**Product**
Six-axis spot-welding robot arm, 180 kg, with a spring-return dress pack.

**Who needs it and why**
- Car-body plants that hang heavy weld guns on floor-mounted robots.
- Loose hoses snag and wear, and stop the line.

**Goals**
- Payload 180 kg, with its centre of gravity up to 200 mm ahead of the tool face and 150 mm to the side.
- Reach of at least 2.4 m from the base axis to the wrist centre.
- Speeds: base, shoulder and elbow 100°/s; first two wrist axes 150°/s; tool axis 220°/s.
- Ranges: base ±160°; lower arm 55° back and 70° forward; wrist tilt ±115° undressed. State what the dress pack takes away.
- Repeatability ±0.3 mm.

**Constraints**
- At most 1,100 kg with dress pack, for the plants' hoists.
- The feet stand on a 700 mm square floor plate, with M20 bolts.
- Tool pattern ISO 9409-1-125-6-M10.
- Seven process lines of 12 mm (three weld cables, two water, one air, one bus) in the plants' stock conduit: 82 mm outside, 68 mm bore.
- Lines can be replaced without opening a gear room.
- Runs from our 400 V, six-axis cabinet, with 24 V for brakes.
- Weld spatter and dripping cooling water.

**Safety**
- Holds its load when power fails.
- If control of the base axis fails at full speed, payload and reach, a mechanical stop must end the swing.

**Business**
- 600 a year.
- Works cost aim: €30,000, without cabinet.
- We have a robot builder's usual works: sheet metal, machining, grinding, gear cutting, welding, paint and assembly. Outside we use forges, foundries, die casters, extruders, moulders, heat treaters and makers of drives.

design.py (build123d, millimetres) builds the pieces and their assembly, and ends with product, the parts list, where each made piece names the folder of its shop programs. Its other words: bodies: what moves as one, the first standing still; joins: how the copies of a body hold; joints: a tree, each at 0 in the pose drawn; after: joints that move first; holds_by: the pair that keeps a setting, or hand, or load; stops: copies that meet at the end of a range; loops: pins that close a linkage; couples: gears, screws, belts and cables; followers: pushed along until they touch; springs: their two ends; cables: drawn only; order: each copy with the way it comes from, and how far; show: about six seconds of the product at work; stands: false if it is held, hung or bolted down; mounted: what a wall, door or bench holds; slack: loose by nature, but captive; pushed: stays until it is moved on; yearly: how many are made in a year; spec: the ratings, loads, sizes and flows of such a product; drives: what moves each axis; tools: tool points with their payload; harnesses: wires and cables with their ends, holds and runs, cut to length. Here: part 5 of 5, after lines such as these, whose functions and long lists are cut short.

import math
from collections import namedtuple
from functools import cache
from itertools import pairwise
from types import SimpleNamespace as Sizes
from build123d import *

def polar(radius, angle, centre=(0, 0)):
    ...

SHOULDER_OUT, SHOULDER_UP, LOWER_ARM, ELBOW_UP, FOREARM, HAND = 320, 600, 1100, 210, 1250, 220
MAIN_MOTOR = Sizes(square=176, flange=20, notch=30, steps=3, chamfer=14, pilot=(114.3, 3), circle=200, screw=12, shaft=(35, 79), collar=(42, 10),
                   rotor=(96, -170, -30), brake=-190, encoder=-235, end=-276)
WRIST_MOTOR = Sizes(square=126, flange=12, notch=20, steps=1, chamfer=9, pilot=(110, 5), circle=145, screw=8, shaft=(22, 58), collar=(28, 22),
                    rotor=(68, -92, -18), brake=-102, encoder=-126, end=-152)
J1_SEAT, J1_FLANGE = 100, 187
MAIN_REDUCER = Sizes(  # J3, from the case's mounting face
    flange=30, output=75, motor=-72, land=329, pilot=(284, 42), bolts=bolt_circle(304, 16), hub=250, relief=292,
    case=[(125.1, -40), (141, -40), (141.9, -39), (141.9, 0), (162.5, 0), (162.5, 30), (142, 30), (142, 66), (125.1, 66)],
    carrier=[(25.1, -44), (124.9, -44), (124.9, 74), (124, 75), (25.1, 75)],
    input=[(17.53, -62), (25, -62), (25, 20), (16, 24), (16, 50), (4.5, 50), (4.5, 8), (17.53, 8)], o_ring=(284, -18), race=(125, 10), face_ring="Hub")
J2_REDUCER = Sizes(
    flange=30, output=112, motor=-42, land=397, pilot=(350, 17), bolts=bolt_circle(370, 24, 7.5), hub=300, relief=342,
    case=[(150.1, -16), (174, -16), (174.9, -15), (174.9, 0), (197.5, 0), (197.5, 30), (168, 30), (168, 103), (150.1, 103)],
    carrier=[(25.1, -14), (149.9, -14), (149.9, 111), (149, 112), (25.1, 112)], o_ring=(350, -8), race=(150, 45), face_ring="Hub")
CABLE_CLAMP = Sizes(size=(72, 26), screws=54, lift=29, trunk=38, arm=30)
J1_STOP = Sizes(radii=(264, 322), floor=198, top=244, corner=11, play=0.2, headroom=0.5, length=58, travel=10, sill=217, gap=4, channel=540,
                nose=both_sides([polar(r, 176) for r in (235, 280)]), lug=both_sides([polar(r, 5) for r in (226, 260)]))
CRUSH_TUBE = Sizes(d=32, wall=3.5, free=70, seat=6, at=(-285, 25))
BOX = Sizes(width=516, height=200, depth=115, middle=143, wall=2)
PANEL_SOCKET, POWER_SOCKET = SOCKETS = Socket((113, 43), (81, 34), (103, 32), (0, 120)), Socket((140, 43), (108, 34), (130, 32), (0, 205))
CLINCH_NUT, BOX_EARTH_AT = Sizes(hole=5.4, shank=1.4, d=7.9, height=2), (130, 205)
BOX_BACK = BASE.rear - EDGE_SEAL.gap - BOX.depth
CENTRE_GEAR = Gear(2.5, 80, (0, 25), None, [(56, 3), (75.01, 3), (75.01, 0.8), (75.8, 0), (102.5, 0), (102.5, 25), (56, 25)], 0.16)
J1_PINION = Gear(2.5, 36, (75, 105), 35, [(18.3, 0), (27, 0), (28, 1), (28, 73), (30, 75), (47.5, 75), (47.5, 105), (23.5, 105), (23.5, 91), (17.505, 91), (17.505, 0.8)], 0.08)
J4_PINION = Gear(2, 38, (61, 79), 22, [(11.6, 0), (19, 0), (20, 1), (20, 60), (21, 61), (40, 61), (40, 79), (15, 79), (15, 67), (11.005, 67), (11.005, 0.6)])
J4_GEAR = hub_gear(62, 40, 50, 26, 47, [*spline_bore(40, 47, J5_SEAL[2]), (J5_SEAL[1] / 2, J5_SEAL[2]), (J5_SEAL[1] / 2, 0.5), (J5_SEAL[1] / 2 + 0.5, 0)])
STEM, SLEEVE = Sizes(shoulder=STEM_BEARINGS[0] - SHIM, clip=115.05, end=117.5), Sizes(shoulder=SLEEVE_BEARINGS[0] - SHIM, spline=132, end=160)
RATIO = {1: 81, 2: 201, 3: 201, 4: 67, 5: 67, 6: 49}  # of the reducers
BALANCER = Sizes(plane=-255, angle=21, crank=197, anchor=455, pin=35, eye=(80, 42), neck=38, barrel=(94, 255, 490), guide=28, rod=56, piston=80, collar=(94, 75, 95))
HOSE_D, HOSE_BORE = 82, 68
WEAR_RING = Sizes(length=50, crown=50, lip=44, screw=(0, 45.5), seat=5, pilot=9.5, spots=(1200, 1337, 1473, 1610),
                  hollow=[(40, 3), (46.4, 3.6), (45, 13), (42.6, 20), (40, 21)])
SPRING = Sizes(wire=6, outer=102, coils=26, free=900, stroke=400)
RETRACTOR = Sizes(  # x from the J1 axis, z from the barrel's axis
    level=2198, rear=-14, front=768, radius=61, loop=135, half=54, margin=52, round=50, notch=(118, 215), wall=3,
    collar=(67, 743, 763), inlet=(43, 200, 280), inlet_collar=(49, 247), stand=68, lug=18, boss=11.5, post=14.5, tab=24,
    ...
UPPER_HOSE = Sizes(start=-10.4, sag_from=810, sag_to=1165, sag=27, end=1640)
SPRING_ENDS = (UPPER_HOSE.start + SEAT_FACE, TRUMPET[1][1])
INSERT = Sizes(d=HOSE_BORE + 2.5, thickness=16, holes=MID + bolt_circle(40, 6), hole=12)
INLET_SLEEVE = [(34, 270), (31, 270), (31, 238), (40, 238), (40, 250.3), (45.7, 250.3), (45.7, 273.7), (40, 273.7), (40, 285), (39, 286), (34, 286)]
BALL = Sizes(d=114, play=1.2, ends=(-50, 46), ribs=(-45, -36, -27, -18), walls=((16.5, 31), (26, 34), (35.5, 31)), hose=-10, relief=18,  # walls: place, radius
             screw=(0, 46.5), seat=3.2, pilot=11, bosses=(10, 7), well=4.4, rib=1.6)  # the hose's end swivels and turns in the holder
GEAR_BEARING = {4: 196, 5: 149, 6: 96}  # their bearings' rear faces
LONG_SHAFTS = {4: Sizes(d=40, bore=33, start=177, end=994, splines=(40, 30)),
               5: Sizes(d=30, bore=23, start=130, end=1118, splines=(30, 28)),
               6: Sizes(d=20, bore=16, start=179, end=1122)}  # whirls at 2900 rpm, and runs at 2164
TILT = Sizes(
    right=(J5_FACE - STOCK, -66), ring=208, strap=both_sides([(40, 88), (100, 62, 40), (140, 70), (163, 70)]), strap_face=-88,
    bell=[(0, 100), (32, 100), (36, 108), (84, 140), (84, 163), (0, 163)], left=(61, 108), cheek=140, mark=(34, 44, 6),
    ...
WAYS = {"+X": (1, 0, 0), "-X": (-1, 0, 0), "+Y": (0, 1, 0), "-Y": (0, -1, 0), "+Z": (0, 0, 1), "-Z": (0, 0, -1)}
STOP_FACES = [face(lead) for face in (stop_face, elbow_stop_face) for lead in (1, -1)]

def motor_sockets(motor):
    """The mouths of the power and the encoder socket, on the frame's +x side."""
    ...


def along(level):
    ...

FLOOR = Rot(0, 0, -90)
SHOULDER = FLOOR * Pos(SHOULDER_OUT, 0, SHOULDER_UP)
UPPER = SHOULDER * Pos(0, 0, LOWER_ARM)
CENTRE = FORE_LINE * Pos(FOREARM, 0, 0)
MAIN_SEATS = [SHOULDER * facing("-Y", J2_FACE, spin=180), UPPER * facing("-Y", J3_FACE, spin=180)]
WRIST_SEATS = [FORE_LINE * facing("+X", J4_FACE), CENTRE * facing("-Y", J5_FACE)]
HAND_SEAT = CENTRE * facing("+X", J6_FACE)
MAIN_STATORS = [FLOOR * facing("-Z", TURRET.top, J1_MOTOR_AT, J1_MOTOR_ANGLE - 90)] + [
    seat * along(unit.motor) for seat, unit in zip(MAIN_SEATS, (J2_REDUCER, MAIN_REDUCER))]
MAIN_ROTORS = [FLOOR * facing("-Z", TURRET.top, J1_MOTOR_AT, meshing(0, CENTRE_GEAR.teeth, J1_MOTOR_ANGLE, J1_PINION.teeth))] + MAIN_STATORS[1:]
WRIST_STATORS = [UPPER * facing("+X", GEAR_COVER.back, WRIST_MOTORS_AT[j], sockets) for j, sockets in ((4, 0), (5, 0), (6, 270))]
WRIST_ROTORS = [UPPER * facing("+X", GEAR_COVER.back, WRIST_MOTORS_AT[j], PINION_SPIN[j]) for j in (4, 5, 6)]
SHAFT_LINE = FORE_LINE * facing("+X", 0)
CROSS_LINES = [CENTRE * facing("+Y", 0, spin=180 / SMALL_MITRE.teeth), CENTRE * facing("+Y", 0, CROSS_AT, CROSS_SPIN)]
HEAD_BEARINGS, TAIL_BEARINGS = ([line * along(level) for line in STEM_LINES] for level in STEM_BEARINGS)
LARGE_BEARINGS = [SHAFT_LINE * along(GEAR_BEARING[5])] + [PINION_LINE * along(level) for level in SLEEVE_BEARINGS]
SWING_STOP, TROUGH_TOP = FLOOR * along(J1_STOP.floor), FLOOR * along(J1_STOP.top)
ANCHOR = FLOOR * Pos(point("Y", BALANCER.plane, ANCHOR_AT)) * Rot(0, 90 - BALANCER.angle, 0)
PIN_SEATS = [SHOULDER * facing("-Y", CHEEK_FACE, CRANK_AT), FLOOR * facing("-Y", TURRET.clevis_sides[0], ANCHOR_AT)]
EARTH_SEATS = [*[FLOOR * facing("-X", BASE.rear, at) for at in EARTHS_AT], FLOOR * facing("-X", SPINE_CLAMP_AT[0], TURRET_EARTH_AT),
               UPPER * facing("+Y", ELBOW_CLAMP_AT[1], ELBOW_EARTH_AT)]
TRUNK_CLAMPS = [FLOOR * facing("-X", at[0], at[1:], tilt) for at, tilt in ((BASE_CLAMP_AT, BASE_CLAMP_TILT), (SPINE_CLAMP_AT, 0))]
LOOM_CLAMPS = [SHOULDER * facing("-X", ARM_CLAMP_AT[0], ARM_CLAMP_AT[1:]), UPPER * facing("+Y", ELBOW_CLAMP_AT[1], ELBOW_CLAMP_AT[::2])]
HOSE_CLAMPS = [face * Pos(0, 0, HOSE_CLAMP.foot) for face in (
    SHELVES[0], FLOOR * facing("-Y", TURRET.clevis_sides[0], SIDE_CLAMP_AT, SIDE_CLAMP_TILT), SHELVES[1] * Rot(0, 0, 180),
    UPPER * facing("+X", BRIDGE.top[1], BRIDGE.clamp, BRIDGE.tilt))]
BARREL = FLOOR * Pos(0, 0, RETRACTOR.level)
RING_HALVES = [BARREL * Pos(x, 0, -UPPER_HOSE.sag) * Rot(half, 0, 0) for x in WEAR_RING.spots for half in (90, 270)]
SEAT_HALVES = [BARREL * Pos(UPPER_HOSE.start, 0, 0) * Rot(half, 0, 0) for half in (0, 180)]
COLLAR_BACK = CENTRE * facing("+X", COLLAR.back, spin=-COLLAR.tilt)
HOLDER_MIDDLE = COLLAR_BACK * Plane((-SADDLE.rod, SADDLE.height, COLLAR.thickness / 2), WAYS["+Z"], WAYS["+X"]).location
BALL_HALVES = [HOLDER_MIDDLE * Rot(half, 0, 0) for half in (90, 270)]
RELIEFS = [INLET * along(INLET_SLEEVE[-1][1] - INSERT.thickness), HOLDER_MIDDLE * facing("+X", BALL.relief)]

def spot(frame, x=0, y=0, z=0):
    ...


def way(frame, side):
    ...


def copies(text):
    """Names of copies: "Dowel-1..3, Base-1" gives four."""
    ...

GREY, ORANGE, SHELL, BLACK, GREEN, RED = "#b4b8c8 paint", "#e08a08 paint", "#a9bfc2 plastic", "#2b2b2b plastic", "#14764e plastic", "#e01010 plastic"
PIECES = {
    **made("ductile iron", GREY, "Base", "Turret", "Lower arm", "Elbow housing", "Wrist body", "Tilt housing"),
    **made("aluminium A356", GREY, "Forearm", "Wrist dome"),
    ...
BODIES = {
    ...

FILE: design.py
    "turret": """Turret-1, J1 reducer case-1, J1 O-ring-1, J1 case screw-1..16, Tube oil seal-1, Main motor stator-1, Main motor brake-1, J2 motor stator-1, J2 motor brake-1,
        Main motor encoder-1, J2 motor encoder-1, Main motor screw-1..8, J2 reducer case-1, J2 O-ring-1, Input oil seal-1, J2 case screw-1..24, Grease nipple-1..2,
        Trunk clamp cap-2, J1 motor O-ring-1, Lock nut-1..2, Earth washer-3, Earth screw-3,
        Anchor pin-1, Anchor pin screw-1..2, Trunk clamp-2, Cable clamp screw-3..4, Tail bracket-1, Bracket screw-1..2, Yellow clamp foot-1,
        Yellow clamp cap-1, Orange clamp foot-1, Orange clamp cap-1, Hose clamp screw-1..4""",
    "lower arm": """Lower arm-1, J2 reducer carrier-1, Main reducer carrier-1, Main carrier screw-1..32, Hub cover-1..2, Hub cover screw-1..6, Grease plug-2..3,
        Hub O-ring-1..2, Stop pad bush-1..8, Lock nut-3..4, Loom clamp cap-1,
        Stop pad-1..4, Stop pad screw-1..8, Crank pin-1, Crank pin screw-1..2, Loom clamp-1, Cable clamp screw-5..6, Low bracket-1, High bracket-1,
        Bracket screw-3..6, Yellow clamp foot-2, Yellow clamp cap-2, Hose clamp screw-5..6, Guide half-1..2, Guide post screw-1..4,
        Guide screw-1..2, Guide nut-1..2""",
    "upper arm": """Elbow housing-1, Main reducer case-1, Main O-ring-1, Input oil seal-2, Main case screw-1..16, Main motor stator-2, Main motor brake-2,
        Main motor encoder-2, Main motor screw-9..12, Wrist motor stator-1..3, Wrist motor brake-1..3, Wrist motor encoder-1..3, Wrist motor screw-1..12,
        Wrist motor O-ring-1..3, Grease plug-4, Grease plug-8, Lock nut-5..10, Loom clamp cap-2, J4 oil seal-1, Retaining clip 80-1,
        Dowel-1, Dowel-3, Diamond pin-1, Diamond pin-3,
        Grease nipple-3..4, Loom clamp-2, Cable clamp screw-7..8, Elbow box-1, Elbow box screw-1..4, Gear cover-1, Gear cover screw-1..6, Earth washer-4, Earth screw-4,
        Bearing 6010 outer-1, Bearing 6008 outer-1, Bearing 3805 outer-1, Forearm-1, Forearm screw-1..9, Wrist reducer case-1, Wrist O-ring-1,
        J4 case screw-1..12, Green clamp foot-1, Green clamp cap-1, Hose clamp screw-7..8, Bridge floor-1, Bridge web-1..2, Bridge top-1,
        Bridge front-1, Bridge screw-1..4, Retractor tray-1, Retractor lid-1, Retractor foot screw-1..4, Retractor lid screw-1..9, Trumpet-1,
        Inlet sleeve-1, Strain relief-1, Return spring-1""",
    "wrist": """Wrist body-1, Wrist reducer carrier-1..2, J4 carrier screw-1..12, J5 carrier screw-1..9, J5 short screw-1..3, Diamond pin-4,
        Bearing 6008 outer-2..3, Nose cap-1, Nose cap screw-1..4, Trunnion cartridge-1, Bearing 3002 outer-2, Bearing 6002 outer-2, Bearing 6817 inner-1, Nose O-ring-1,
        Trunnion screw-1..6, Carrier O-ring-1..2, Grease nipple-6, Grease plug-6""",
    "hand": """Tilt housing-1, Wrist reducer case-2, Wrist O-ring-2, Wrist case screw-1..12, Wrist dome-1, Dome screw-1..4, Bearing 6817 outer-1,
        Trunnion oil seal-1, Bearing cartridge-1, Bearing 3002 outer-3, Bearing 6002 outer-3, Bearing 6805 outer-1..2, Cheek cover-1, Cheek cover screw-1..8,
        Dowel-2, Diamond pin-2, Grease nipple-5, Grease nipple-7..8, Grease plug-5, Grease plug-7, Dome O-ring-1, J6 reducer case-1, J6 O-ring-1, J6 case screw-1..12""",
    "flange": """Tool flange-1, J6 reducer carrier-1, Tool flange screw-1..10, Collar arm-1, Collar strap-1, Collar screw-1..2, Holder rod-1, Rod saddle-1,
        Rod cap-1, Rod cap screw-1..2, Holder foot-1, Holder cap-1, Holder screw-1..4, Flange dowel-1, Lock nut-11..14""",
    "hose end": "Ball sleeve half-1..2, Ball sleeve screw-1..2, Strain relief-2",
    "swing stop": "Swing stop-1, Crush tube-1..2",
    "J1 input": "J1 reducer input-1, Centre gear-1, Centre gear screw-1..6",
    "J1 rotor": "Main motor rotor-1, J1 pinion-1, J1 pinion washer-1, J1 pinion screw-1",
    "J2 rotor": "J2 motor rotor-1, J2 reducer input-1, Input gear screw-1",
    "J3 rotor": "Main motor rotor-2, Main reducer input-1, Input gear screw-2",
    "J4 shaft": "J4 shaft-1, J4 gear-1, J5 oil seal-1, Retaining clip 50-1, Bearing 6010 inner-1, Wrist reducer input-1",
    "J4 rotor": "Wrist motor rotor-1, J4 pinion-1, Pinion washer-1, J4 pinion screw-1",
    "J5 input": "J5 input shaft-1, Wrist reducer input-2, Shim 42-1",
    "J5 shaft": "J5 shaft-1, Large mitre gear-1, Bearing 6008 inner-2..3, Large spacer-1, Shim 40-1, Retaining clip 40-1, Bearing 3002 outer-1, Bearing 6002 outer-1",
    "J5 wheel": "J5 gear-1, Bearing 6008 inner-1",
    "J5 rotor": "Wrist motor rotor-2, Wrist pinion-1, Pinion washer-2, Wrist pinion screw-1",

    "J6 input": "J6 reducer input-1, Small mitre gear-1, Shim 15-4, Mitre gear washer-1, Mitre gear screw-1",
    "J6 front cross shaft": "Mitre shaft-3, Shim 15-3, Bearing 3002 inner-3, Bearing 6002 inner-3, Cheek gear-2, Bearing 6805 inner-2, Retaining clip 14-2",
    "J6 cheek wheel": "Cheek gear-1, Bearing 6805 inner-1",
    "J6 rear cross shaft": "Mitre shaft-2, Shim 15-2, Bearing 3002 inner-2, Bearing 6002 inner-2, Retaining clip 14-1",
    "J6 pinion": "Mitre shaft-1, Shim 15-1, Small spacer-1, Bearing 3002 inner-1, Bearing 6002 inner-1",
    "J6 wheel": "J6 gear-1, Bearing 3805 inner-1, Thrust washer-1, J6 shaft-1, Spline coupling-1..2",
    "J6 rotor": "Wrist motor rotor-3, Wrist pinion-2, Pinion washer-3, Wrist pinion screw-2",
    "balancer rod": "Gas spring rod-1, Bellows-1",
    "balancer cylinder": "Gas spring cylinder-1",
    "hose": "Upper hose-1, Spring seat half-1..2, Spring seat screw-1..2, Wear ring half-1..8, Wear ring screw-1..8"}

JOINS = {
    # the bellows' front cuff grips the cylinder and stretches with it
    "press": {
        "Base-1": "Cable tube-1", "Connector box-1": "Board standoff-1..4, Clinch nut-1..11", "Turret-1": "Tube oil seal-1, Input oil seal-1",
        "Elbow housing-1": "Input oil seal-2, Bearing 6008 outer-1, Dowel-1, Dowel-3, Diamond pin-1, Diamond pin-3", "Gear cover-1": "Bearing 3805 outer-1",
        "Forearm-1": "Bearing 6010 outer-1, J4 oil seal-1", "J4 gear-1": "Bearing 6010 inner-1, J5 oil seal-1", "J5 gear-1": "Bearing 6008 inner-1",
        "J6 gear-1": "Bearing 3805 inner-1", "Large mitre gear-1": "Bearing 6008 inner-2..3, Bearing 3002 outer-1, Bearing 6002 outer-1",
        "J5 input shaft-1": "Wrist reducer input-2", "Wrist body-1": "Bearing 6008 outer-2..3, Trunnion cartridge-1", "Wrist reducer carrier-2": "Diamond pin-4",
        "Trunnion cartridge-1": "Bearing 3002 outer-2, Bearing 6002 outer-2, Bearing 6817 inner-1", "Bearing cartridge-1": "Bearing 3002 outer-3, Bearing 6002 outer-3",
        **{f"Mitre shaft-{k}": f"Bearing 3002 inner-{k}, Bearing 6002 inner-{k}" for k in (1, 2, 3)},
        "Cheek gear-1": "Bearing 6805 inner-1", "Cheek gear-2": "Bearing 6805 inner-2", "Cheek cover-1": "Bearing 6805 outer-1..2",
        "Tilt housing-1": "Bearing 6817 outer-1, Bearing cartridge-1, Trunnion oil seal-1, Dowel-2, Diamond pin-2", "Gas spring rod-1": "Bellows-1",
        "J6 reducer carrier-1": "Flange dowel-1", "Inlet sleeve-1": "Strain relief-1"},
    "glue": {"J4 gear-1": "J4 shaft-1", "Large mitre gear-1": "J5 shaft-1", "J6 gear-1": "Spline coupling-1",  # retaining compound fills the splines that don't slide
             "Mitre shaft-3": "Cheek gear-2", "J6 reducer input-1": "Small mitre gear-1", "Swing stop-1": "Crush tube-1..2"},
    "clamp": {
        "Upper hose-1": "Spring seat half-1..2, Wear ring half-1..8", "Tool flange-1": "Collar arm-1, Collar strap-1", "Holder rod-1": "Rod saddle-1, Rod cap-1",
        "Strain relief-2": "Ball sleeve half-1..2"},
    "weld": {"Bridge floor-1": "Bridge web-1..2, Bridge front-1", "Bridge top-1": "Bridge web-1..2, Bridge front-1", "Collar arm-1": "Holder rod-1",  # MAG
             "J6 shaft-1": "Spline coupling-1..2"}}  # TIG, between centres

FORWARD, BACK, LEFT, RIGHT, UP, DOWN = (way(FLOOR, side) for side in WAYS)


HOME = {f"J{j}": 0 for j in RATIO}


def hinge(name, on, frame, axis):
    return {"name": name, "type": "hinge", "on": on, "moves": name, "at": spot(frame), "axis": axis}


def servo_axis(name, on, frame, axis, moves, limits):
    """While one axis runs, the controller holds the other five."""
    return {**hinge(name, on, frame, axis), "moves": moves, "range": limits, "after": {other: 0 for other in HOME if other != name}}


def gearing(follows, drive, ratio, pair, unit=False):
    return {"follows": follows, "drive": drive, "ratio": ratio, "between": copies(pair), **({"unit": True} if unit else {})}


def drive(axis, motor, number, rated, peak, speed, **more):
    return {"joint": f"J{axis}", "by": [f"{motor} motor stator-{number}", f"{motor} motor rotor-{number}"], "rated": rated, "peak": peak, "speed": speed,
            "brake": True, **more}


def put(names, side=None, travel=100, **more):
    return {"put": [names] if names[0] == "@" else copies(names), **({"from": side, "travel": travel} if side else {}), **more}


def group(name, steps, side, travel, **more):
    return [{"group": name, "steps": steps}, put("@" + name, side, travel, **more)]


def ball_bearing(name, k):
    return f"Bearing {name} inner-{k}, Bearing {name} outer-{k}"


def motor(size, k):
    return ", ".join(f"{size} motor {part}-{k}" for part in ("stator", "rotor", "brake", "encoder"))


def reducer(size, k, ring_from):
    return [put(", ".join(f"{size} reducer {part}-{k}" for part in ("case", "carrier", "input"))), put(f"{size} O-ring-{k}", ring_from, 60)]


def main_drive(k, size, unit):
    """J2 (1) or J3 (2): reducer from the right, seal and motor from the left."""
    return [*group(f"J{k + 1} reducer", [*reducer(size, 1, LEFT), put(f"Hub O-ring-{k}", RIGHT, 30)], RIGHT, 400),
            put(f"{size} case screw-1..{len(unit.bolts)}", RIGHT, 120),
            put(f"Input oil seal-{k}", LEFT, 300), put(motor(size, k), LEFT, 400), put(f"Main motor screw-{4 * k + 1}..{4 * k + 4}", LEFT, 320),
            put(f"Input gear screw-{k}", RIGHT, 120)]


def wrist_motor(k, pinion, n):
    steps = [put(motor("Wrist", k)), *[put(name, FORWARD, 60) for name in (f"{pinion}-{n}", f"Pinion washer-{k}", f"{pinion} screw-{n}")]]
    return [*group(f"J{k + 3} motor", steps, BACK, 400), put(f"Wrist motor screw-{4 * k - 3}..{4 * k}", BACK, 300)]


def stem_pinion(k, between, side):
    """A mitre shaft with its shim, its two bearings and what lies between them."""
    return [put(f"Mitre shaft-{k}"), *[put(names, side) for names in (f"Shim 15-{k}", ball_bearing("3002", k), between, ball_bearing("6002", k))]]


def cross_drive(k, cartridge):
    """The head bearing is pressed into the bare cartridge; a sleeve through the cartridge backs its inner ring while the shaft goes in."""
    return [put(cartridge), put(ball_bearing("3002", k + 1), RIGHT),
            *group(f"cross shaft {k}", [put(f"Mitre shaft-{k + 1}"), put(f"Shim 15-{k + 1}", LEFT)], RIGHT, 100), put(ball_bearing("6002", k + 1), LEFT)]


CLAMP_NAMES = [("Yellow", 1), ("Orange", 1), ("Yellow", 2), ("Green", 1)]


def clamp_foot_step(k):
    return put("{} clamp foot-{}".format(*CLAMP_NAMES[k]), way(HOSE_CLAMPS[k], "+Z"), 130)


def clamp_cap_steps(k, nuts=""):
    steps = [put(name, way(HOSE_CLAMPS[k], "+Z"), 130) for name in ("{} clamp cap-{}".format(*CLAMP_NAMES[k]), f"Hose clamp screw-{2 * k + 1}..{2 * k + 2}")]
    return steps + [put(nuts, way(HOSE_CLAMPS[k], "-Z"), 15)] if nuts else steps


def split_ring(name, places):
    halves = [put(f"{name} half-{k}", way(place, "+Z")) for k, place in enumerate(places, 1)]
    return halves + [put(f"{name} screw-{k}", way(place, "+Z"), 60) for k, place in enumerate(places, 1)]


ORDER = [  # gear cover, cheek cover, forearm root, trunnion and the carriers of J1, J4 and J5 are laid on anaerobic liquid gasket
    put("Base-1"), *group("J1 stop", [put("Swing stop-1"), put("Crush tube-1", LEFT, 30), put("Crush tube-2", RIGHT, 30)], UP, 100),
    put("Stop cover-1", UP), put("Stop cover screw-1..5", UP), put("Grease plug-1", FORWARD),
    put("Cable tube-1", UP, 200), put("Tube O-ring-1, Drain O-ring-1", UP, 300),
    *group("J1 reducer", reducer("J1", 1, UP), UP, 300), put("J1 carrier screw-1..12", UP, 300),
    put("Centre gear-1", UP, 150), put("Centre gear screw-1..6", UP, 150),
    *group("turret", [put("Turret-1"), put("Tube oil seal-1", DOWN, 200)], UP, 250), put("J1 case screw-1..16", UP, 700),
    put("J1 motor O-ring-1", UP, 500),
    *group("J1 motor", [put(motor("Main", 1)), *[put(f"J1 pinion{part}-1", DOWN) for part in ("", " washer", " screw")]], UP, 600),
    put("Main motor screw-1..4", UP, 500), put("Grease nipple-1", UP, 500),
    *main_drive(1, "J2", J2_REDUCER), put("Grease nipple-2", LEFT, 320),
    *group("lower arm", [put("Lower arm-1"), *[put(names, way(SHOULDER * face, "+Z")) for k, face in enumerate(STOP_FACES, 1)
                                               for names in (f"Stop pad-{k}", *[f"Stop pad {part}-{2 * k - 1}..{2 * k}" for part in ("bush", "screw")])]],
           RIGHT, 400),
    put("Main carrier screw-1..16", RIGHT, 250),
    *group("elbow", [put("Elbow housing-1"), *main_drive(2, "Main", MAIN_REDUCER), put("Grease nipple-3", LEFT, 320)], LEFT, 300), put("Main carrier screw-17..32", RIGHT, 150),
    put("Hub cover-1..2", RIGHT, 250), put("Hub cover screw-1..6, Grease plug-2..3", RIGHT, 250),
    # the gas spring is pinned empty and charged in place
    *group("gas spring", [put("Gas spring rod-1, Gas spring cylinder-1"), put("Bellows-1", way(ANCHOR, "-Z"), 320)], BACK, 900,
           turn={"at": spot(PIN_SEATS[0]), "axis": LEFT, "angle": BALANCER.angle}),
    put("Crank pin-1, Anchor pin-1", RIGHT, 150), put("Crank pin screw-1..2, Anchor pin screw-1..2", RIGHT),
    put("Dowel-3, Diamond pin-3", FORWARD), *group("forearm", [put("Forearm-1"), put("J4 oil seal-1", FORWARD), put("Grease plug-8", DOWN), *group("J4 shaft", [
        put("J4 gear-1"), put("J5 oil seal-1", BACK, 30),
        *[put(names, FORWARD, 60) for names in ("Retaining clip 80-1", ball_bearing("6010", 1), "Retaining clip 50-1", "J4 shaft-1")]], BACK, 850)], FORWARD, 100),
    put("Forearm screw-1..9", BACK, 150),
    *group("wrist body", [*reducer("Wrist", 1, BACK), put("Carrier O-ring-1", FORWARD, 30), put("Wrist body-1", FORWARD),
                          put("J4 carrier screw-1..12", BACK), put("Grease nipple-6", LEFT), put("Grease plug-6", DOWN)], FORWARD, 100),
    put("J4 case screw-1..12", FORWARD, 400),
    *group("J5 shaft", [
        put("Large mitre gear-1"),
        *[put(names, BACK, 140) for names in ("Shim 40-1", ball_bearing("6008", 2), "Large spacer-1", ball_bearing("6008", 3), "Retaining clip 40-1", "J5 shaft-1")],
        *group("J6 pinion", stem_pinion(1, "Small spacer-1", BACK), FORWARD, 120)], FORWARD, 1200),
    *group("nose cap", [put("Nose cap-1"), put("Nose O-ring-1", BACK)], FORWARD, 100), put("Nose cap screw-1..4", FORWARD),
    *group("J5 wheel", [put("J5 gear-1"), put(ball_bearing("6008", 1), FORWARD)], BACK, 100),
    *group("J6 wheel", [put("J6 gear-1"), put("Thrust washer-1", FORWARD), put(ball_bearing("3805", 1), BACK), *group("J6 shaft", [
        put("J6 shaft-1"), put("Spline coupling-1", BACK), put("Spline coupling-2", FORWARD)], FORWARD, 100)], BACK, 1100), put("Dowel-1, Diamond pin-1", BACK),
    put("Gear cover-1", BACK, 300), put("Gear cover screw-1..6, Grease nipple-4, Grease plug-4", BACK),
    put("Wrist motor O-ring-1..3", BACK), *wrist_motor(1, "J4 pinion", 1), *wrist_motor(2, "Wrist pinion", 1), *wrist_motor(3, "Wrist pinion", 2),
    *group("tilt housing", [put("Tilt housing-1"), put("Dowel-2, Diamond pin-2", LEFT, 30)], FORWARD, 200),
    put("Grease nipple-7", DOWN), put("Grease plug-7", RIGHT),
    *group("J5 reducer", [*reducer("Wrist", 2, LEFT), put("Diamond pin-4", LEFT, 30), put("Carrier O-ring-2, Shim 42-1", LEFT, 30),
                          put("J5 input shaft-1", LEFT)], RIGHT, 120),
    put("Wrist case screw-1..12, J5 carrier screw-1..9, J5 short screw-1..3", RIGHT), put("Dome O-ring-1", RIGHT),
    *group("dome", [put("Wrist dome-1"), put("Grease nipple-8", BACK, 30)], RIGHT, 100), put("Dome screw-1..4", LEFT, 250),
    *group("cross drive 1", cross_drive(1, "Trunnion cartridge-1"), LEFT, 130), put("Trunnion screw-1..6", LEFT),
    *group("cross drive 2", cross_drive(2, "Bearing cartridge-1"), LEFT, 130),
    put("Trunnion oil seal-1", LEFT), put(ball_bearing("6817", 1), LEFT), put("Cheek gear-1", LEFT), put("Cheek gear-2", LEFT),
    put(ball_bearing("6805", 1), LEFT), put(ball_bearing("6805", 2), LEFT), put("Retaining clip 14-1..2", LEFT),
    put("Cheek cover-1", LEFT), put("Cheek cover screw-1..8, Grease nipple-5, Grease plug-5", LEFT),
    *group("J6 reducer", [*reducer("J6", 1, BACK), put("Flange dowel-1", FORWARD, 30), *[put(name, BACK, 40) for name in (
        "Shim 15-4", "Small mitre gear-1", "Mitre gear washer-1", "Mitre gear screw-1")]], FORWARD, 100), put("J6 case screw-1..12", FORWARD),
    put("Tool flange-1", FORWARD), put("Tool flange screw-1..10", FORWARD),
    # harness and boxes: the loom is laid in the open clamps while the base stands on its trestles
    put("Trunk clamp-1..2, Loom clamp-1", BACK), put("Loom clamp-2", LEFT, 350),
    put("Trunk clamp cap-1..2, Loom clamp cap-1", BACK), put("Cable clamp screw-1..6", BACK), put("Loom clamp cap-2", LEFT, 350), put("Cable clamp screw-7..8", LEFT, 350),
    put("Vault cover-1", DOWN, 40), put("Vault cover screw-1..6", DOWN, 40), put("Earth washer-1..3", BACK), put("Earth screw-1..3, Box post-1..4", BACK),
    put("Earth washer-4", LEFT, 350), put("Earth screw-4", LEFT, 350),
    *group("connector box", [
        put("Connector box-1"), put("Board standoff-1..4, Clinch nut-1", BACK, 30), put("Clinch nut-2..9", FORWARD, 150), put("Clinch nut-10..11", LEFT, 40),
        put("Battery board-1, Box earth washer-1", FORWARD, 150), put("Board screw-1..4, Box earth screw-1", FORWARD, 150),
        put("Panel socket-1, Power socket-1", BACK, 30), put("Socket screw-1..8", BACK, 50), put("Edge seal-1", FORWARD, 30)], BACK, 150),
    put("Box screw-1..4", BACK), put("Battery gasket-1", RIGHT), put("Battery cover-1", RIGHT), put("Battery cover screw-1..2", RIGHT),
    put("Elbow box-1", FORWARD), put("Elbow box screw-1..2", RIGHT, 250), put("Elbow box screw-3..4", LEFT, 250),
    # dress pack
    put("Tail bracket-1", UP), put("Bracket screw-1..2", UP), put("Low bracket-1", RIGHT),
    *group("guide", [put("High bracket-1"), put("Guide half-1", RIGHT), put("Guide post screw-1..4", LEFT)], RIGHT, 100), put("Bracket screw-3..6", RIGHT),
    *group("bridge", [put("Bridge floor-1"), put("Bridge web-1..2", UP), put("Bridge front-1", FORWARD), put("Bridge top-1", UP)], UP, 100),
    put("Bridge screw-1..4", UP, 150), *[clamp_foot_step(k) for k in range(4)],
    *clamp_cap_steps(0, "Lock nut-1..2"), *clamp_cap_steps(1), *clamp_cap_steps(2, "Lock nut-3..4"), *clamp_cap_steps(3, "Lock nut-5..6"),
    put("Guide half-2", RIGHT, 130), put("Guide screw-1..2", RIGHT, 130), put("Guide nut-1..2", LEFT, 30), put("Retractor tray-1", UP),
    *group("inlet", [put("Inlet sleeve-1"), put("Strain relief-1", FORWARD, 40)], UP, 100),
    *group("hose", [put("Upper hose-1"), put("Trumpet-1", BACK, 900), put("Return spring-1", BACK, 800),
                    *split_ring("Spring seat", SEAT_HALVES), *split_ring("Wear ring", RING_HALVES)], UP, 150),
    put("Retractor lid-1", UP), put("Retractor foot screw-1..4, Retractor lid screw-1..9", UP, 200), put("Lock nut-7..10", DOWN, 15),
    *group("collar arm", [put("Collar arm-1"), put("Holder rod-1", way(COLLAR_BACK, "+Y"))], way(COLLAR_BACK, "+Y"), 100),
    put("Collar strap-1", way(COLLAR_BACK, "-Y")), put("Collar screw-1..2", way(COLLAR_BACK, "-Y")),
    *group("holder", [put("Strain relief-2"), *split_ring("Ball sleeve", BALL_HALVES), put("Holder foot-1", way(HOLDER_MIDDLE, "+Z")),
                      put("Holder cap-1", way(HOLDER_MIDDLE, "-Z")), put("Rod saddle-1", way(HOLDER_MIDDLE, "+Z")),
                      put("Holder screw-1..4", way(HOLDER_MIDDLE, "-Z"), 160), put("Lock nut-11..14", way(HOLDER_MIDDLE, "+Z"), 30)], way(HOLDER_MIDDLE, "-Z"), 100),
    put("Rod cap-1", way(HOLDER_MIDDLE, "+Z")), put("Rod cap screw-1..2", way(HOLDER_MIDDLE, "+Z"))]


# Supply and drivers stand in the controller's cabinet
#   400 V, three phases, one inverter an axis: J1 to J3 13 A, peak 33 (4 mm2), J4 to J6 7 A, peak 19 (1.5 mm2), by the 40 A contacts of "power".
#   24 V, one brake output an axis, 1.2 A (J2 1.8 A), by the same socket; the cabinet's stop circuit cuts the inverters and lets the brakes close.
#   Each motor has one servo cable: phases, PE and a screened brake pair under a common screen and a PUR jacket that stands weld spatter.
#   It is rated for 360 degrees of twist a metre, of which J1 takes 260. The M23 plug's gland seals on the jacket and grips the screen; no cable leaves upward.
#   Jackets end only inside the closed base, behind its clamp, where each screen is joined to its cable's PE core.
#   5 V, 0.6 A, and one RS-485 pair an encoder, by "signal", the battery board and that axis's encoder cable; it reports the winding's heat too.
#   Each encoder cable's screen goes by pin 7 to the board's plated post, so to the earthed box, and on to the controller's cable.
#   3.6 V from the board's lithium cell keeps the encoders' turn counts.
#   PE comes by the socket's two leading contacts to a screw each in base and box; the motors' PE cores join, and end at a second screw in the base.
#   From there a lead of its own goes to a screw each in turret and elbow, so that no fault current crosses a bearing.
#   The dress pack carries the gun's welding current, cooling water, air and bus along the arm. Its lines run on from the bridge to the
#   retractor's inlet, and are cut to the cell's supply and to the gun on site; these three stretches are left out
MOTORS = dict(enumerate([(size, MAIN_MOTOR, k, place) for (size, k), place in zip((("Main", 1), ("J2", 1), ("Main", 2)), MAIN_STATORS)]
                        + [("Wrist", WRIST_MOTOR, k, place) for k, place in enumerate(WRIST_STATORS, 1)], 1))
PHASES, BRAKE_CORES = [("U", 1, "brown"), ("V", 2, "black"), ("W", 6, "grey")], [("BRAKE+", 4, "red"), ("BRAKE-", 5, "blue")]  # M23 pins; 3 is PE
ENCODER_CORES = [("+5V", "red", 0.1), ("GND", "black", 0.1), ("SD{}+", "blue", 0.02), ("SD{}-", "white", 0.02), ("VBAT", "orange", 0.001), ("GND", "brown", 0.001),
                 ("SCREEN", "grey", 0)]
SIGNAL_WIRES = [("VIN", "red", 0.6), ("GND", "black", 0.6), *[(net.format(j), colour, amps) for j in MOTORS for net, colour, amps in ENCODER_CORES[2:4]],
                ENCODER_CORES[-1]]


def motor_plugs(j):
    size, motor_, k, place = MOTORS[j]
    return {f"{end}{j}": {"on": f"{size} motor {part}-{k}", "by": plug, "at": spot(place, *mouth), "out": way(place, "+X"), "exit": way(place, "-Y") if j == 1 else way(place, "-Z"),
                          "keyed": "each branch reaches its own motor only"}
            for end, part, plug, mouth in zip("me", ("stator", "encoder"), ("M23 6", "M12 8"), motor_sockets(motor_))}


def motor_cores(j):
    """(net, where it ends in the box, M23 pin, mm2, colour, amps) for each core of an axis's servo cable."""
    section, amps = (4, 13) if j < 4 else (1.5, 7)
    return [*[(f"J{j} {net}", f"power.{k}", pin, section, colour, amps) for k, (net, pin, colour) in enumerate(PHASES, 3 * j - 2)],
            *[(f"J{j} {net}", f"power.{k}", pin, 0.75, colour, 1.8 if j == 2 else 1.2) for k, (net, pin, colour) in enumerate(BRAKE_CORES, 19 + 2 * j)],
            ("PE", "star.1", 3, section, "green-yellow", 0)]


def motor_cable(j):
    section, d = (4, 13) if j < 4 else (1.5, 10)
    cores = [[net, str(6 * j - 6 + pin), str(pin), colour + f" {size} mm2" * (size != section), amps] for net, _, pin, size, colour, amps in motor_cores(j)]
    return {"kind": f"4x{section} screened torsion robot cable, 1000 V, with screened brake pair and spatter-proof PUR jacket", "d": d,
            "from": "jackets", "to": f"m{j}", "cores": cores}


def stripped_cores(j):
    return [[net, end, f"jackets.{6 * j - 6 + pin}", f"{section} mm2 flex 600 V {colour}", amps] for net, end, pin, section, colour, amps in motor_cores(j)]


def encoder_cable(j):
    cores = [[net.format(j), str(pin), str(pin), colour, load] for pin, (net, colour, load) in enumerate(ENCODER_CORES, 1)]
    return {"kind": "6x0.25 screened torsion robot cable, twisted pairs, with drain wire", "d": 6.1, "from": f"b{j}", "to": f"e{j}", "cores": cores}


def clamped(copy, place):
    return {"by": copy, "at": spot(place, z=CABLE_CLAMP.lift), "along": way(place, "+Y")}


def open_end(place, side, body):
    return {"by": "open", "at": spot(place), "out": way(place, side), "body": body}


def run(start, length, frame, points, end, cover=None):
    via = [start, length, *[spot(frame, *p) for p in points], end]
    return {"via": via, "cover": cover} if cover else via


PROCESS_LINES = {"Gun bus": "hybrid bus and 24 V robot cable", **{f"Weld {net}": "1x35 welding robot cable" for net in ("U", "V", "PE")},
                 **{name: "PU hose 12x8" for name in ("Water in", "Water back", "Air")}}
CONDUIT, LOWER_RING = "conduit 62", FLOOR * Plane((598, -442, 1902), z_dir=(1, 1, 1)).location


def retractor_line(name, hole):
    """One line's loop in the tray, from its hole in the inlet to its hole in the hose."""
    y, z = hole
    radius, rear = RETRACTOR.loop - y, INLET_SLEEVE[-1][1] - INSERT.thickness / 2
    loop = [(*polar(radius, a, (RETRACTOR.rear, RETRACTOR.loop)), z) for a in (90, 135, 180, 225)]
    return {"name": name, "after": "@hose",
            "ends": {"in": open_end(RELIEFS[0] * Pos(-y, z, INSERT.thickness + 10), "-Z", "upper arm"),
                     "out": {"on": "Upper hose-1", "by": "lead", "at": spot(BARREL, UPPER_HOSE.start, y, z), "out": BACK}},
            "holds": {"inlet": {"by": "Strain relief-1", "at": spot(RELIEFS[0], -y, z, INSERT.thickness / 2), "along": FORWARD}},
            "runs": [["in", INSERT.thickness / 2 + 10, "inlet"], run("inlet", round(rear - UPPER_HOSE.start + math.pi * radius), BARREL, loop, "out")],
            "cables": [{"kind": PROCESS_LINES[name], "d": INSERT.hole, "from": "in", "to": "out"}]}


HARNESSES = [
    {"name": "Motors", "after": "Loom clamp-2",
     "ends": {"power": {"on": "Power socket-1", "drawn": "Power socket-1", "by": "heavy-duty 34", "amps": 40, "mm2": 6, "out": FORWARD,
                        "at": spot(FLOOR, BOX_BACK + POWER_SOCKET.inside, *POWER_SOCKET.at)},
              **{f"pe{k}": {"on": f"Earth screw-{k}", "by": "ring M6", "at": spot(seat), "out": out, "row": way(seat, "+Z")}
                 for k, (seat, out) in enumerate(zip(EARTH_SEATS, (RIGHT, RIGHT, UP, BACK)), 1)},
              "star": {"by": "splice", "at": spot(FLOOR, -350, 75, 95), "along": way(FLOOR, (0, 0.6, -0.8))},
              "jackets": {"by": "strip", "at": spot(TRUNK_CLAMPS[0], 0, 35, CABLE_CLAMP.lift), "along": way(TRUNK_CLAMPS[0], "+Y")},
              "bond": {"on": "Box earth screw-1", "by": "ring M4", "at": spot(FLOOR, BOX_BACK + BOX.wall, *BOX_EARTH_AT), "out": DOWN, "row": FORWARD},
              **{f"b{j}": {"board": "Battery board-1", "ref": f"J{j}", "keyed": "numbered sleeves"} for j in MOTORS},
              **{name: plug for j in MOTORS for name, plug in motor_plugs(j).items()}},
     "holds": {"base": clamped("Trunk clamp-1", TRUNK_CLAMPS[0]), "spine": clamped("Trunk clamp-2", TRUNK_CLAMPS[1]),
               "arm": clamped("Loom clamp-1", LOOM_CLAMPS[0]), "elbow": clamped("Loom clamp-2", LOOM_CLAMPS[1]),
               "fan": {"at": spot(FLOOR, -380, -70, 115), "along": way(FLOOR, (0.6, 0.7, -0.4))},
               "wrist": {"at": spot(UPPER, -175, 70, 195), "along": LEFT}},
     "runs": [
         # service loops: the box is wired standing 200 behind the base
         run("power", 400, FLOOR, [(-385, 30, 205), (-400, 110, 190), (-380, 130, 140), (-310, 115, 145)], "jackets", "grey braid"), ["jackets", 35, "base"],
         run("pe1", 200, FLOOR, [(-345, 115, 160), (-300, 110, 150)], "jackets"),
         ["pe2", 105, "star"], run("star", 170, FLOOR, [(-320, 100, 135)], "jackets"),
         run("bond", 420, FLOOR, [(-435, 140, 120), (-400, 170, 85), (-365, 135, 130), (-310, 115, 140)], "jackets"),
         *[run(f"b{j}", max(120, 104 + 5 * j), FLOOR, [(-400, -140, 150 - 9 * j)], "fan") for j in MOTORS],
         run("fan", 320, FLOOR, [(-365, 0, 75), (-350, 85, 85), (-310, 110, 125)], "jackets", "grey braid"),
         run("base", 1130, FLOOR, [(-262, -60, 82), (-195, -92, 45), (-120, -75, 34), (-45, -30, 48), (8, 5, 130), (15, 0, 350)], "spine", "grey braid"),
         run("spine", 150, FLOOR, [(54, 28, 796)], "pe3"), ["elbow", 85, "pe4"],
         run("spine", 710, FLOOR, [(20, 100, 850), (-20, 270, 750), (-10, 310, 590)], "m1"), run("spine", 500, FLOOR, [(30, 95, 820), (5, 260, 690)], "e1"),
         run("spine", 690, FLOOR, [(70, 90, 860), (150, 270, 790), (180, 320, 670)], "m2"), run("spine", 640, FLOOR, [(110, 140, 845), (195, 350, 670)], "e2"),
         run("spine", 1200, FLOOR, [(10, 70, 860), (-30, 190, 980), (60, 80, 1100), (170, -110, 1090)], "arm", "grey braid"),
         run("arm", 1250, UPPER, [(-160, -110, -360), (-420, 110, -250), (-340, -30, -100)], "elbow", "grey braid"),
         run("elbow", 565, UPPER, [(-125, 10, 165), (-125, 170, 150), (-135, 210, 60)], "m3"), run("elbow", 515, UPPER, [(-115, 50, 160), (-115, 240, 70)], "e3"),
         ["elbow", 185, "m6"], ["elbow", 165, "e6"], run("elbow", 225, UPPER, [(-140, -25, 155)], "wrist", "grey braid"),
         ["wrist", 235, "m4"], ["wrist", 175, "e4"], ["wrist", 240, "m5"], ["wrist", 190, "e5"]],
     "wires": [["PE", *ends, "4 mm2 green-yellow"] for ends in (("power.33", "pe1.1"), ("power.34", "bond.1"), ("pe2.1", "star.1"))]
     + [["PE", "star.1", f"pe{k}.1", "4 mm2 flex green-yellow"] for k in (3, 4)]
     + [wire for j in MOTORS for wire in stripped_cores(j)],
     "cables": [cable(j) for cable in (motor_cable, encoder_cable) for j in MOTORS]},
    {"name": "Signal", "after": "Socket screw-1",
     "ends": {"signal": {"on": "Panel socket-1", "drawn": "Panel socket-1", "by": "heavy-duty 40", "amps": 16, "out": FORWARD, "keyed": "coding pins",
                         "at": spot(FLOOR, BOX_BACK + PANEL_SOCKET.inside, *PANEL_SOCKET.at)},
              "board": {"board": "Battery board-1", "ref": "J7"}},
     "runs": [run("signal", 170, FLOOR, [(-400, -55, 105)], "board", "twisted")],
     "wires": [[net, f"signal.{pin}", f"board.{pin}", f"AWG24 {colour}", amps] for pin, (net, colour, amps) in enumerate(SIGNAL_WIRES, 1)]},
    {"name": "Lower dress", "after": "Green clamp foot-1",
     "ends": {"in": open_end(HOSE_CLAMPS[0] * Pos(-54, -20, 0) * Rot(0, 0, 55), "+X", "turret"), "out": open_end(HOSE_CLAMPS[3] * Pos(45, 0, 0), "-X", "upper arm")},
     "holds": {name: {"by": "{} clamp foot-{}".format(*clamp), "at": spot(place), "along": way(place, "+X")}
               for name, clamp, place in zip(("tail", "side", "low", "bridge"), CLAMP_NAMES, HOSE_CLAMPS)},
     "runs": [
         ["in", 60, "tail"], run("tail", 535, FLOOR, [(-365, -125, 412), (-388, -210, 388), (-330, -305, 358)], "side", CONDUIT),
         run("side", 925, FLOOR, [(60, -365, 395), (221, -380, 477), (324, -390, 613), (357, -395, 768)], "low", CONDUIT),
         run("low", 1540, FLOOR, [(360, -460, 1507), (410, -470, 1700), (567, -420, 1878), (690, -230, 2005)], "bridge", CONDUIT), ["bridge", 45, "out"]],
     "cables": [{"kind": kind, "d": INSERT.hole, "from": "in", "to": "out"} for kind in PROCESS_LINES.values()]},
    *[retractor_line(name, hole) for name, hole in zip(PROCESS_LINES, INSERT.holes)]]

FIRST_STAGE = -J4_GEAR.teeth / J4_PINION.teeth
product = {
    "name": "Six-axis spot-welding robot arm, 180 kg, with spring-return dress pack",
    "yearly": 600,
    "pieces": PIECES,
    "bodies": {name: copies(names) for name, names in BODIES.items()},
    "joins": [[copy, host, kind] for kind, hosts in JOINS.items() for host, names in hosts.items() for copy in copies(names)],
    "joints": [
        servo_axis("J1", "base", FLOOR * along(J1_FLANGE), UP, "turret", [-178, 178]),
        servo_axis("J2", "turret", MAIN_SEATS[0], LEFT, "lower arm", [-65, 80]),
        servo_axis("J3", "lower arm", MAIN_SEATS[1], RIGHT, "upper arm", [-80, 190]),
        # The wrist's ranges are the bare arm's. Dressed, the hose's 400 of stroke allow J4 and J6 about half a turn each way,
        # and J5 tilts fully up only with the holder turned aside; the hose, drawn rigid, bends out of the way
        servo_axis("J4", "upper arm", WRIST_SEATS[0], FORWARD, "wrist", [-360, 360]),
        servo_axis("J5", "wrist", WRIST_SEATS[1], LEFT, "hand", [-128, 128]),
        servo_axis("J6", "hand", HAND_SEAT, FORWARD, "flange", [-360, 360]),
        hinge("J1 input", "turret", FLOOR * along(J1_FLANGE), UP), hinge("J1 rotor", "turret", MAIN_ROTORS[0], UP),
        hinge("J2 rotor", "turret", MAIN_ROTORS[1], LEFT), hinge("J3 rotor", "upper arm", MAIN_ROTORS[2], RIGHT),
        hinge("J4 shaft", "upper arm", SHAFT_LINE * along(GEAR_BEARING[4] + 8), FORWARD),
        *[hinge(f"J{j} rotor", "upper arm", place, FORWARD) for j, place in enumerate(WRIST_ROTORS, 4)],
        *[hinge(f"J{j} wheel", "upper arm", SHAFT_LINE * along(GEAR_BEARING[j] + 6), FORWARD) for j in (5, 6)],
        hinge("J5 shaft", "wrist", LARGE_BEARINGS[1] * along(8), FORWARD), hinge("J5 input", "hand", WRIST_SEATS[1], LEFT),
        hinge("J6 pinion", "wrist", HEAD_BEARINGS[0] * along(6), FORWARD), hinge("J6 rear cross shaft", "wrist", HEAD_BEARINGS[1] * along(6), LEFT),
        hinge("J6 cheek wheel", "hand", CROSS_LINES[0] * along(TILT.left[1] + 3), LEFT),
        hinge("J6 front cross shaft", "hand", HEAD_BEARINGS[2] * along(6), LEFT), hinge("J6 input", "hand", HAND_SEAT, FORWARD),
        {**hinge("swing stop", "base", SWING_STOP * along(CRUSH_TUBE.at[1]), UP), "range": [-J1_STOP.travel, J1_STOP.travel]},
        {**hinge("hose end", "flange", HOLDER_MIDDLE, FORWARD), "type": "ball", "slack": True},
        hinge("balancer rod", "turret", ANCHOR, LEFT),
        {"name": "balancer stroke", "type": "slide", "on": "balancer rod", "moves": "balancer cylinder", "at": spot(ANCHOR, z=BALANCER.barrel[1] + 20),
         "axis": way(ANCHOR, "+Z")},
        {"name": "retractor", "type": "slide", "on": "upper arm", "moves": "hose", "at": spot(BARREL, SPRING_ENDS[1]), "axis": FORWARD,
         "range": [0, SPRING.stroke], "after": {**HOME, "J5": 100}, "holds_by": "load"}],
    "stops": [{"joint": "retractor", "at": at, "between": ["Spring seat half-2", "Retractor tray-1"]} for at in (0, SPRING.stroke)]
    + [{"joint": "swing stop", "at": side * J1_STOP.travel, "between": [f"Crush tube-{k}", "Base-1"]} for k, side in ((1, -1), (2, 1))],
    "followers": [{"joint": "swing stop", "between": ["Swing stop-1", "Turret-1"], "pushed": True}],

    "couples": [
        gearing("J1 input", "J1", -RATIO[1], "J1 reducer input-1, J1 reducer carrier-1", True),
        gearing("J1 rotor", "J1 input", -CENTRE_GEAR.teeth / J1_PINION.teeth, "J1 pinion-1, Centre gear-1"),
        gearing("J2 rotor", "J2", RATIO[2], "J2 reducer input-1, J2 reducer carrier-1", True),
        gearing("J3 rotor", "J3", -RATIO[3], "Main reducer input-1, Main reducer carrier-1", True),
        gearing("J4 shaft", "J4", -RATIO[4], "Wrist reducer input-1, Wrist reducer carrier-1", True),
        gearing("J4 rotor", "J4 shaft", FIRST_STAGE, "J4 pinion-1, J4 gear-1"),
        gearing("J5 input", "J5", RATIO[5], "Wrist reducer input-2, Wrist reducer carrier-2", True),
        gearing("J5 shaft", "J5 input", -(RATIO[5] + 1) / RATIO[5], "Large mitre gear-1, J5 input shaft-1"),  # the gears are 1 to 1; the rest is the hand's own turn
        gearing("J5 rotor", "J5 wheel", FIRST_STAGE, "Wrist pinion-1, J5 gear-1"),
        gearing("J6 input", "J6", -RATIO[6], "J6 reducer input-1, J6 reducer carrier-1", True),
        gearing("J6 front cross shaft", "J6 input", -1, "Mitre shaft-3, Small mitre gear-1"),
        gearing("J6 cheek wheel", "J6 front cross shaft", -1, "Cheek gear-1..2"),
        gearing("J6 pinion", "J6 rear cross shaft", 1, "Mitre shaft-1..2"),
        gearing("J6 rotor", "J6 wheel", FIRST_STAGE, "Wrist pinion-2, J6 gear-1")],
    "loops": [
        {"between": ["balancer cylinder", "lower arm"], "at": spot(ANCHOR, z=BALANCER.crank + BALANCER.anchor), "axis": LEFT},
        # no pins: splines tie shafts borne by one link to wheels borne by the next, which couples the wrist's axes
        {"between": ["J5 shaft", "J5 wheel"], "at": spot(SHAFT_LINE, 14.4, 0, LONG_SHAFTS[5].start + 15), "axis": FORWARD},
        {"between": ["J6 pinion", "J6 wheel"], "at": spot(SHAFT_LINE, 6.9, 0, LONG_SHAFTS[6].end + 20), "axis": FORWARD},
        {"between": ["J6 rear cross shaft", "J6 cheek wheel"], "at": spot(CROSS_LINES[0], 6.9, 0, STEM.clip - 10), "axis": LEFT}],
    "drives": [drive(1, "Main", 1, 3100, 7800, 120), drive(2, "J2", 1, 4800, 12250, 115), drive(3, "Main", 2, 4800, 12250, 119),
               drive(4, "Wrist", 1, 1180, 3060, 185), drive(5, "Wrist", 2, 1180, 3060, 175, **{"with": "J4"}),
               drive(6, "Wrist", 3, 600, 1500, 265, **{"with": "J5"})],  # the J6 motor turns with J4 too
    "tools": [{"on": "Tool flange-1", "at": spot(CENTRE, HAND), "payload_kg": 180}],
    "springs": [{"copy": "Return spring-1", "from": ["hose", spot(BARREL, SPRING_ENDS[0])], "to": ["upper arm", spot(BARREL, SPRING_ENDS[1])]}],
    "harnesses": HARNESSES,
    "cables": [{"d": HOSE_D, "finish": BLACK, "through": [  # the upper hose's end, which follows the wrist and draws the rest after it
        ["hose", spot(BARREL, UPPER_HOSE.end, 0, -UPPER_HOSE.sag), FORWARD], ["hose end", spot(HOLDER_MIDDLE, BALL.hose), FORWARD]]},
        {"d": 2 * WEAR_RING.crown, "finish": RED, "through": [
            ["lower arm", spot(LOWER_RING, z=side * WEAR_RING.length / 2), way(LOWER_RING, "+Z")] for side in (-1, 1)]}],
    "order": ORDER,
    "show": [
        {"move": {"J1": -40, "J2": 35, "J3": -5, "J4": 0, "J5": 30, "J6": 0, "retractor": 40}, "seconds": 1.5},
        {"move": {"J1": -10, "J2": 42, "J3": 15, "J4": 25, "J5": 40, "J6": -25, "retractor": 55}, "seconds": 1.2},
        {"move": {"J1": 35, "J2": -32, "J3": -25, "J4": -30, "J5": 25, "J6": 35, "retractor": 30}, "seconds": 1.8},
        {"move": {**HOME, "retractor": 0}, "seconds": 1.5}],
    "stands": False,
    "mounted": ["Base-1"],
    "spec": {"volts": 400, "mates": [["Tool flange-1", "PCD 125"]],
             "grams": 990000}}
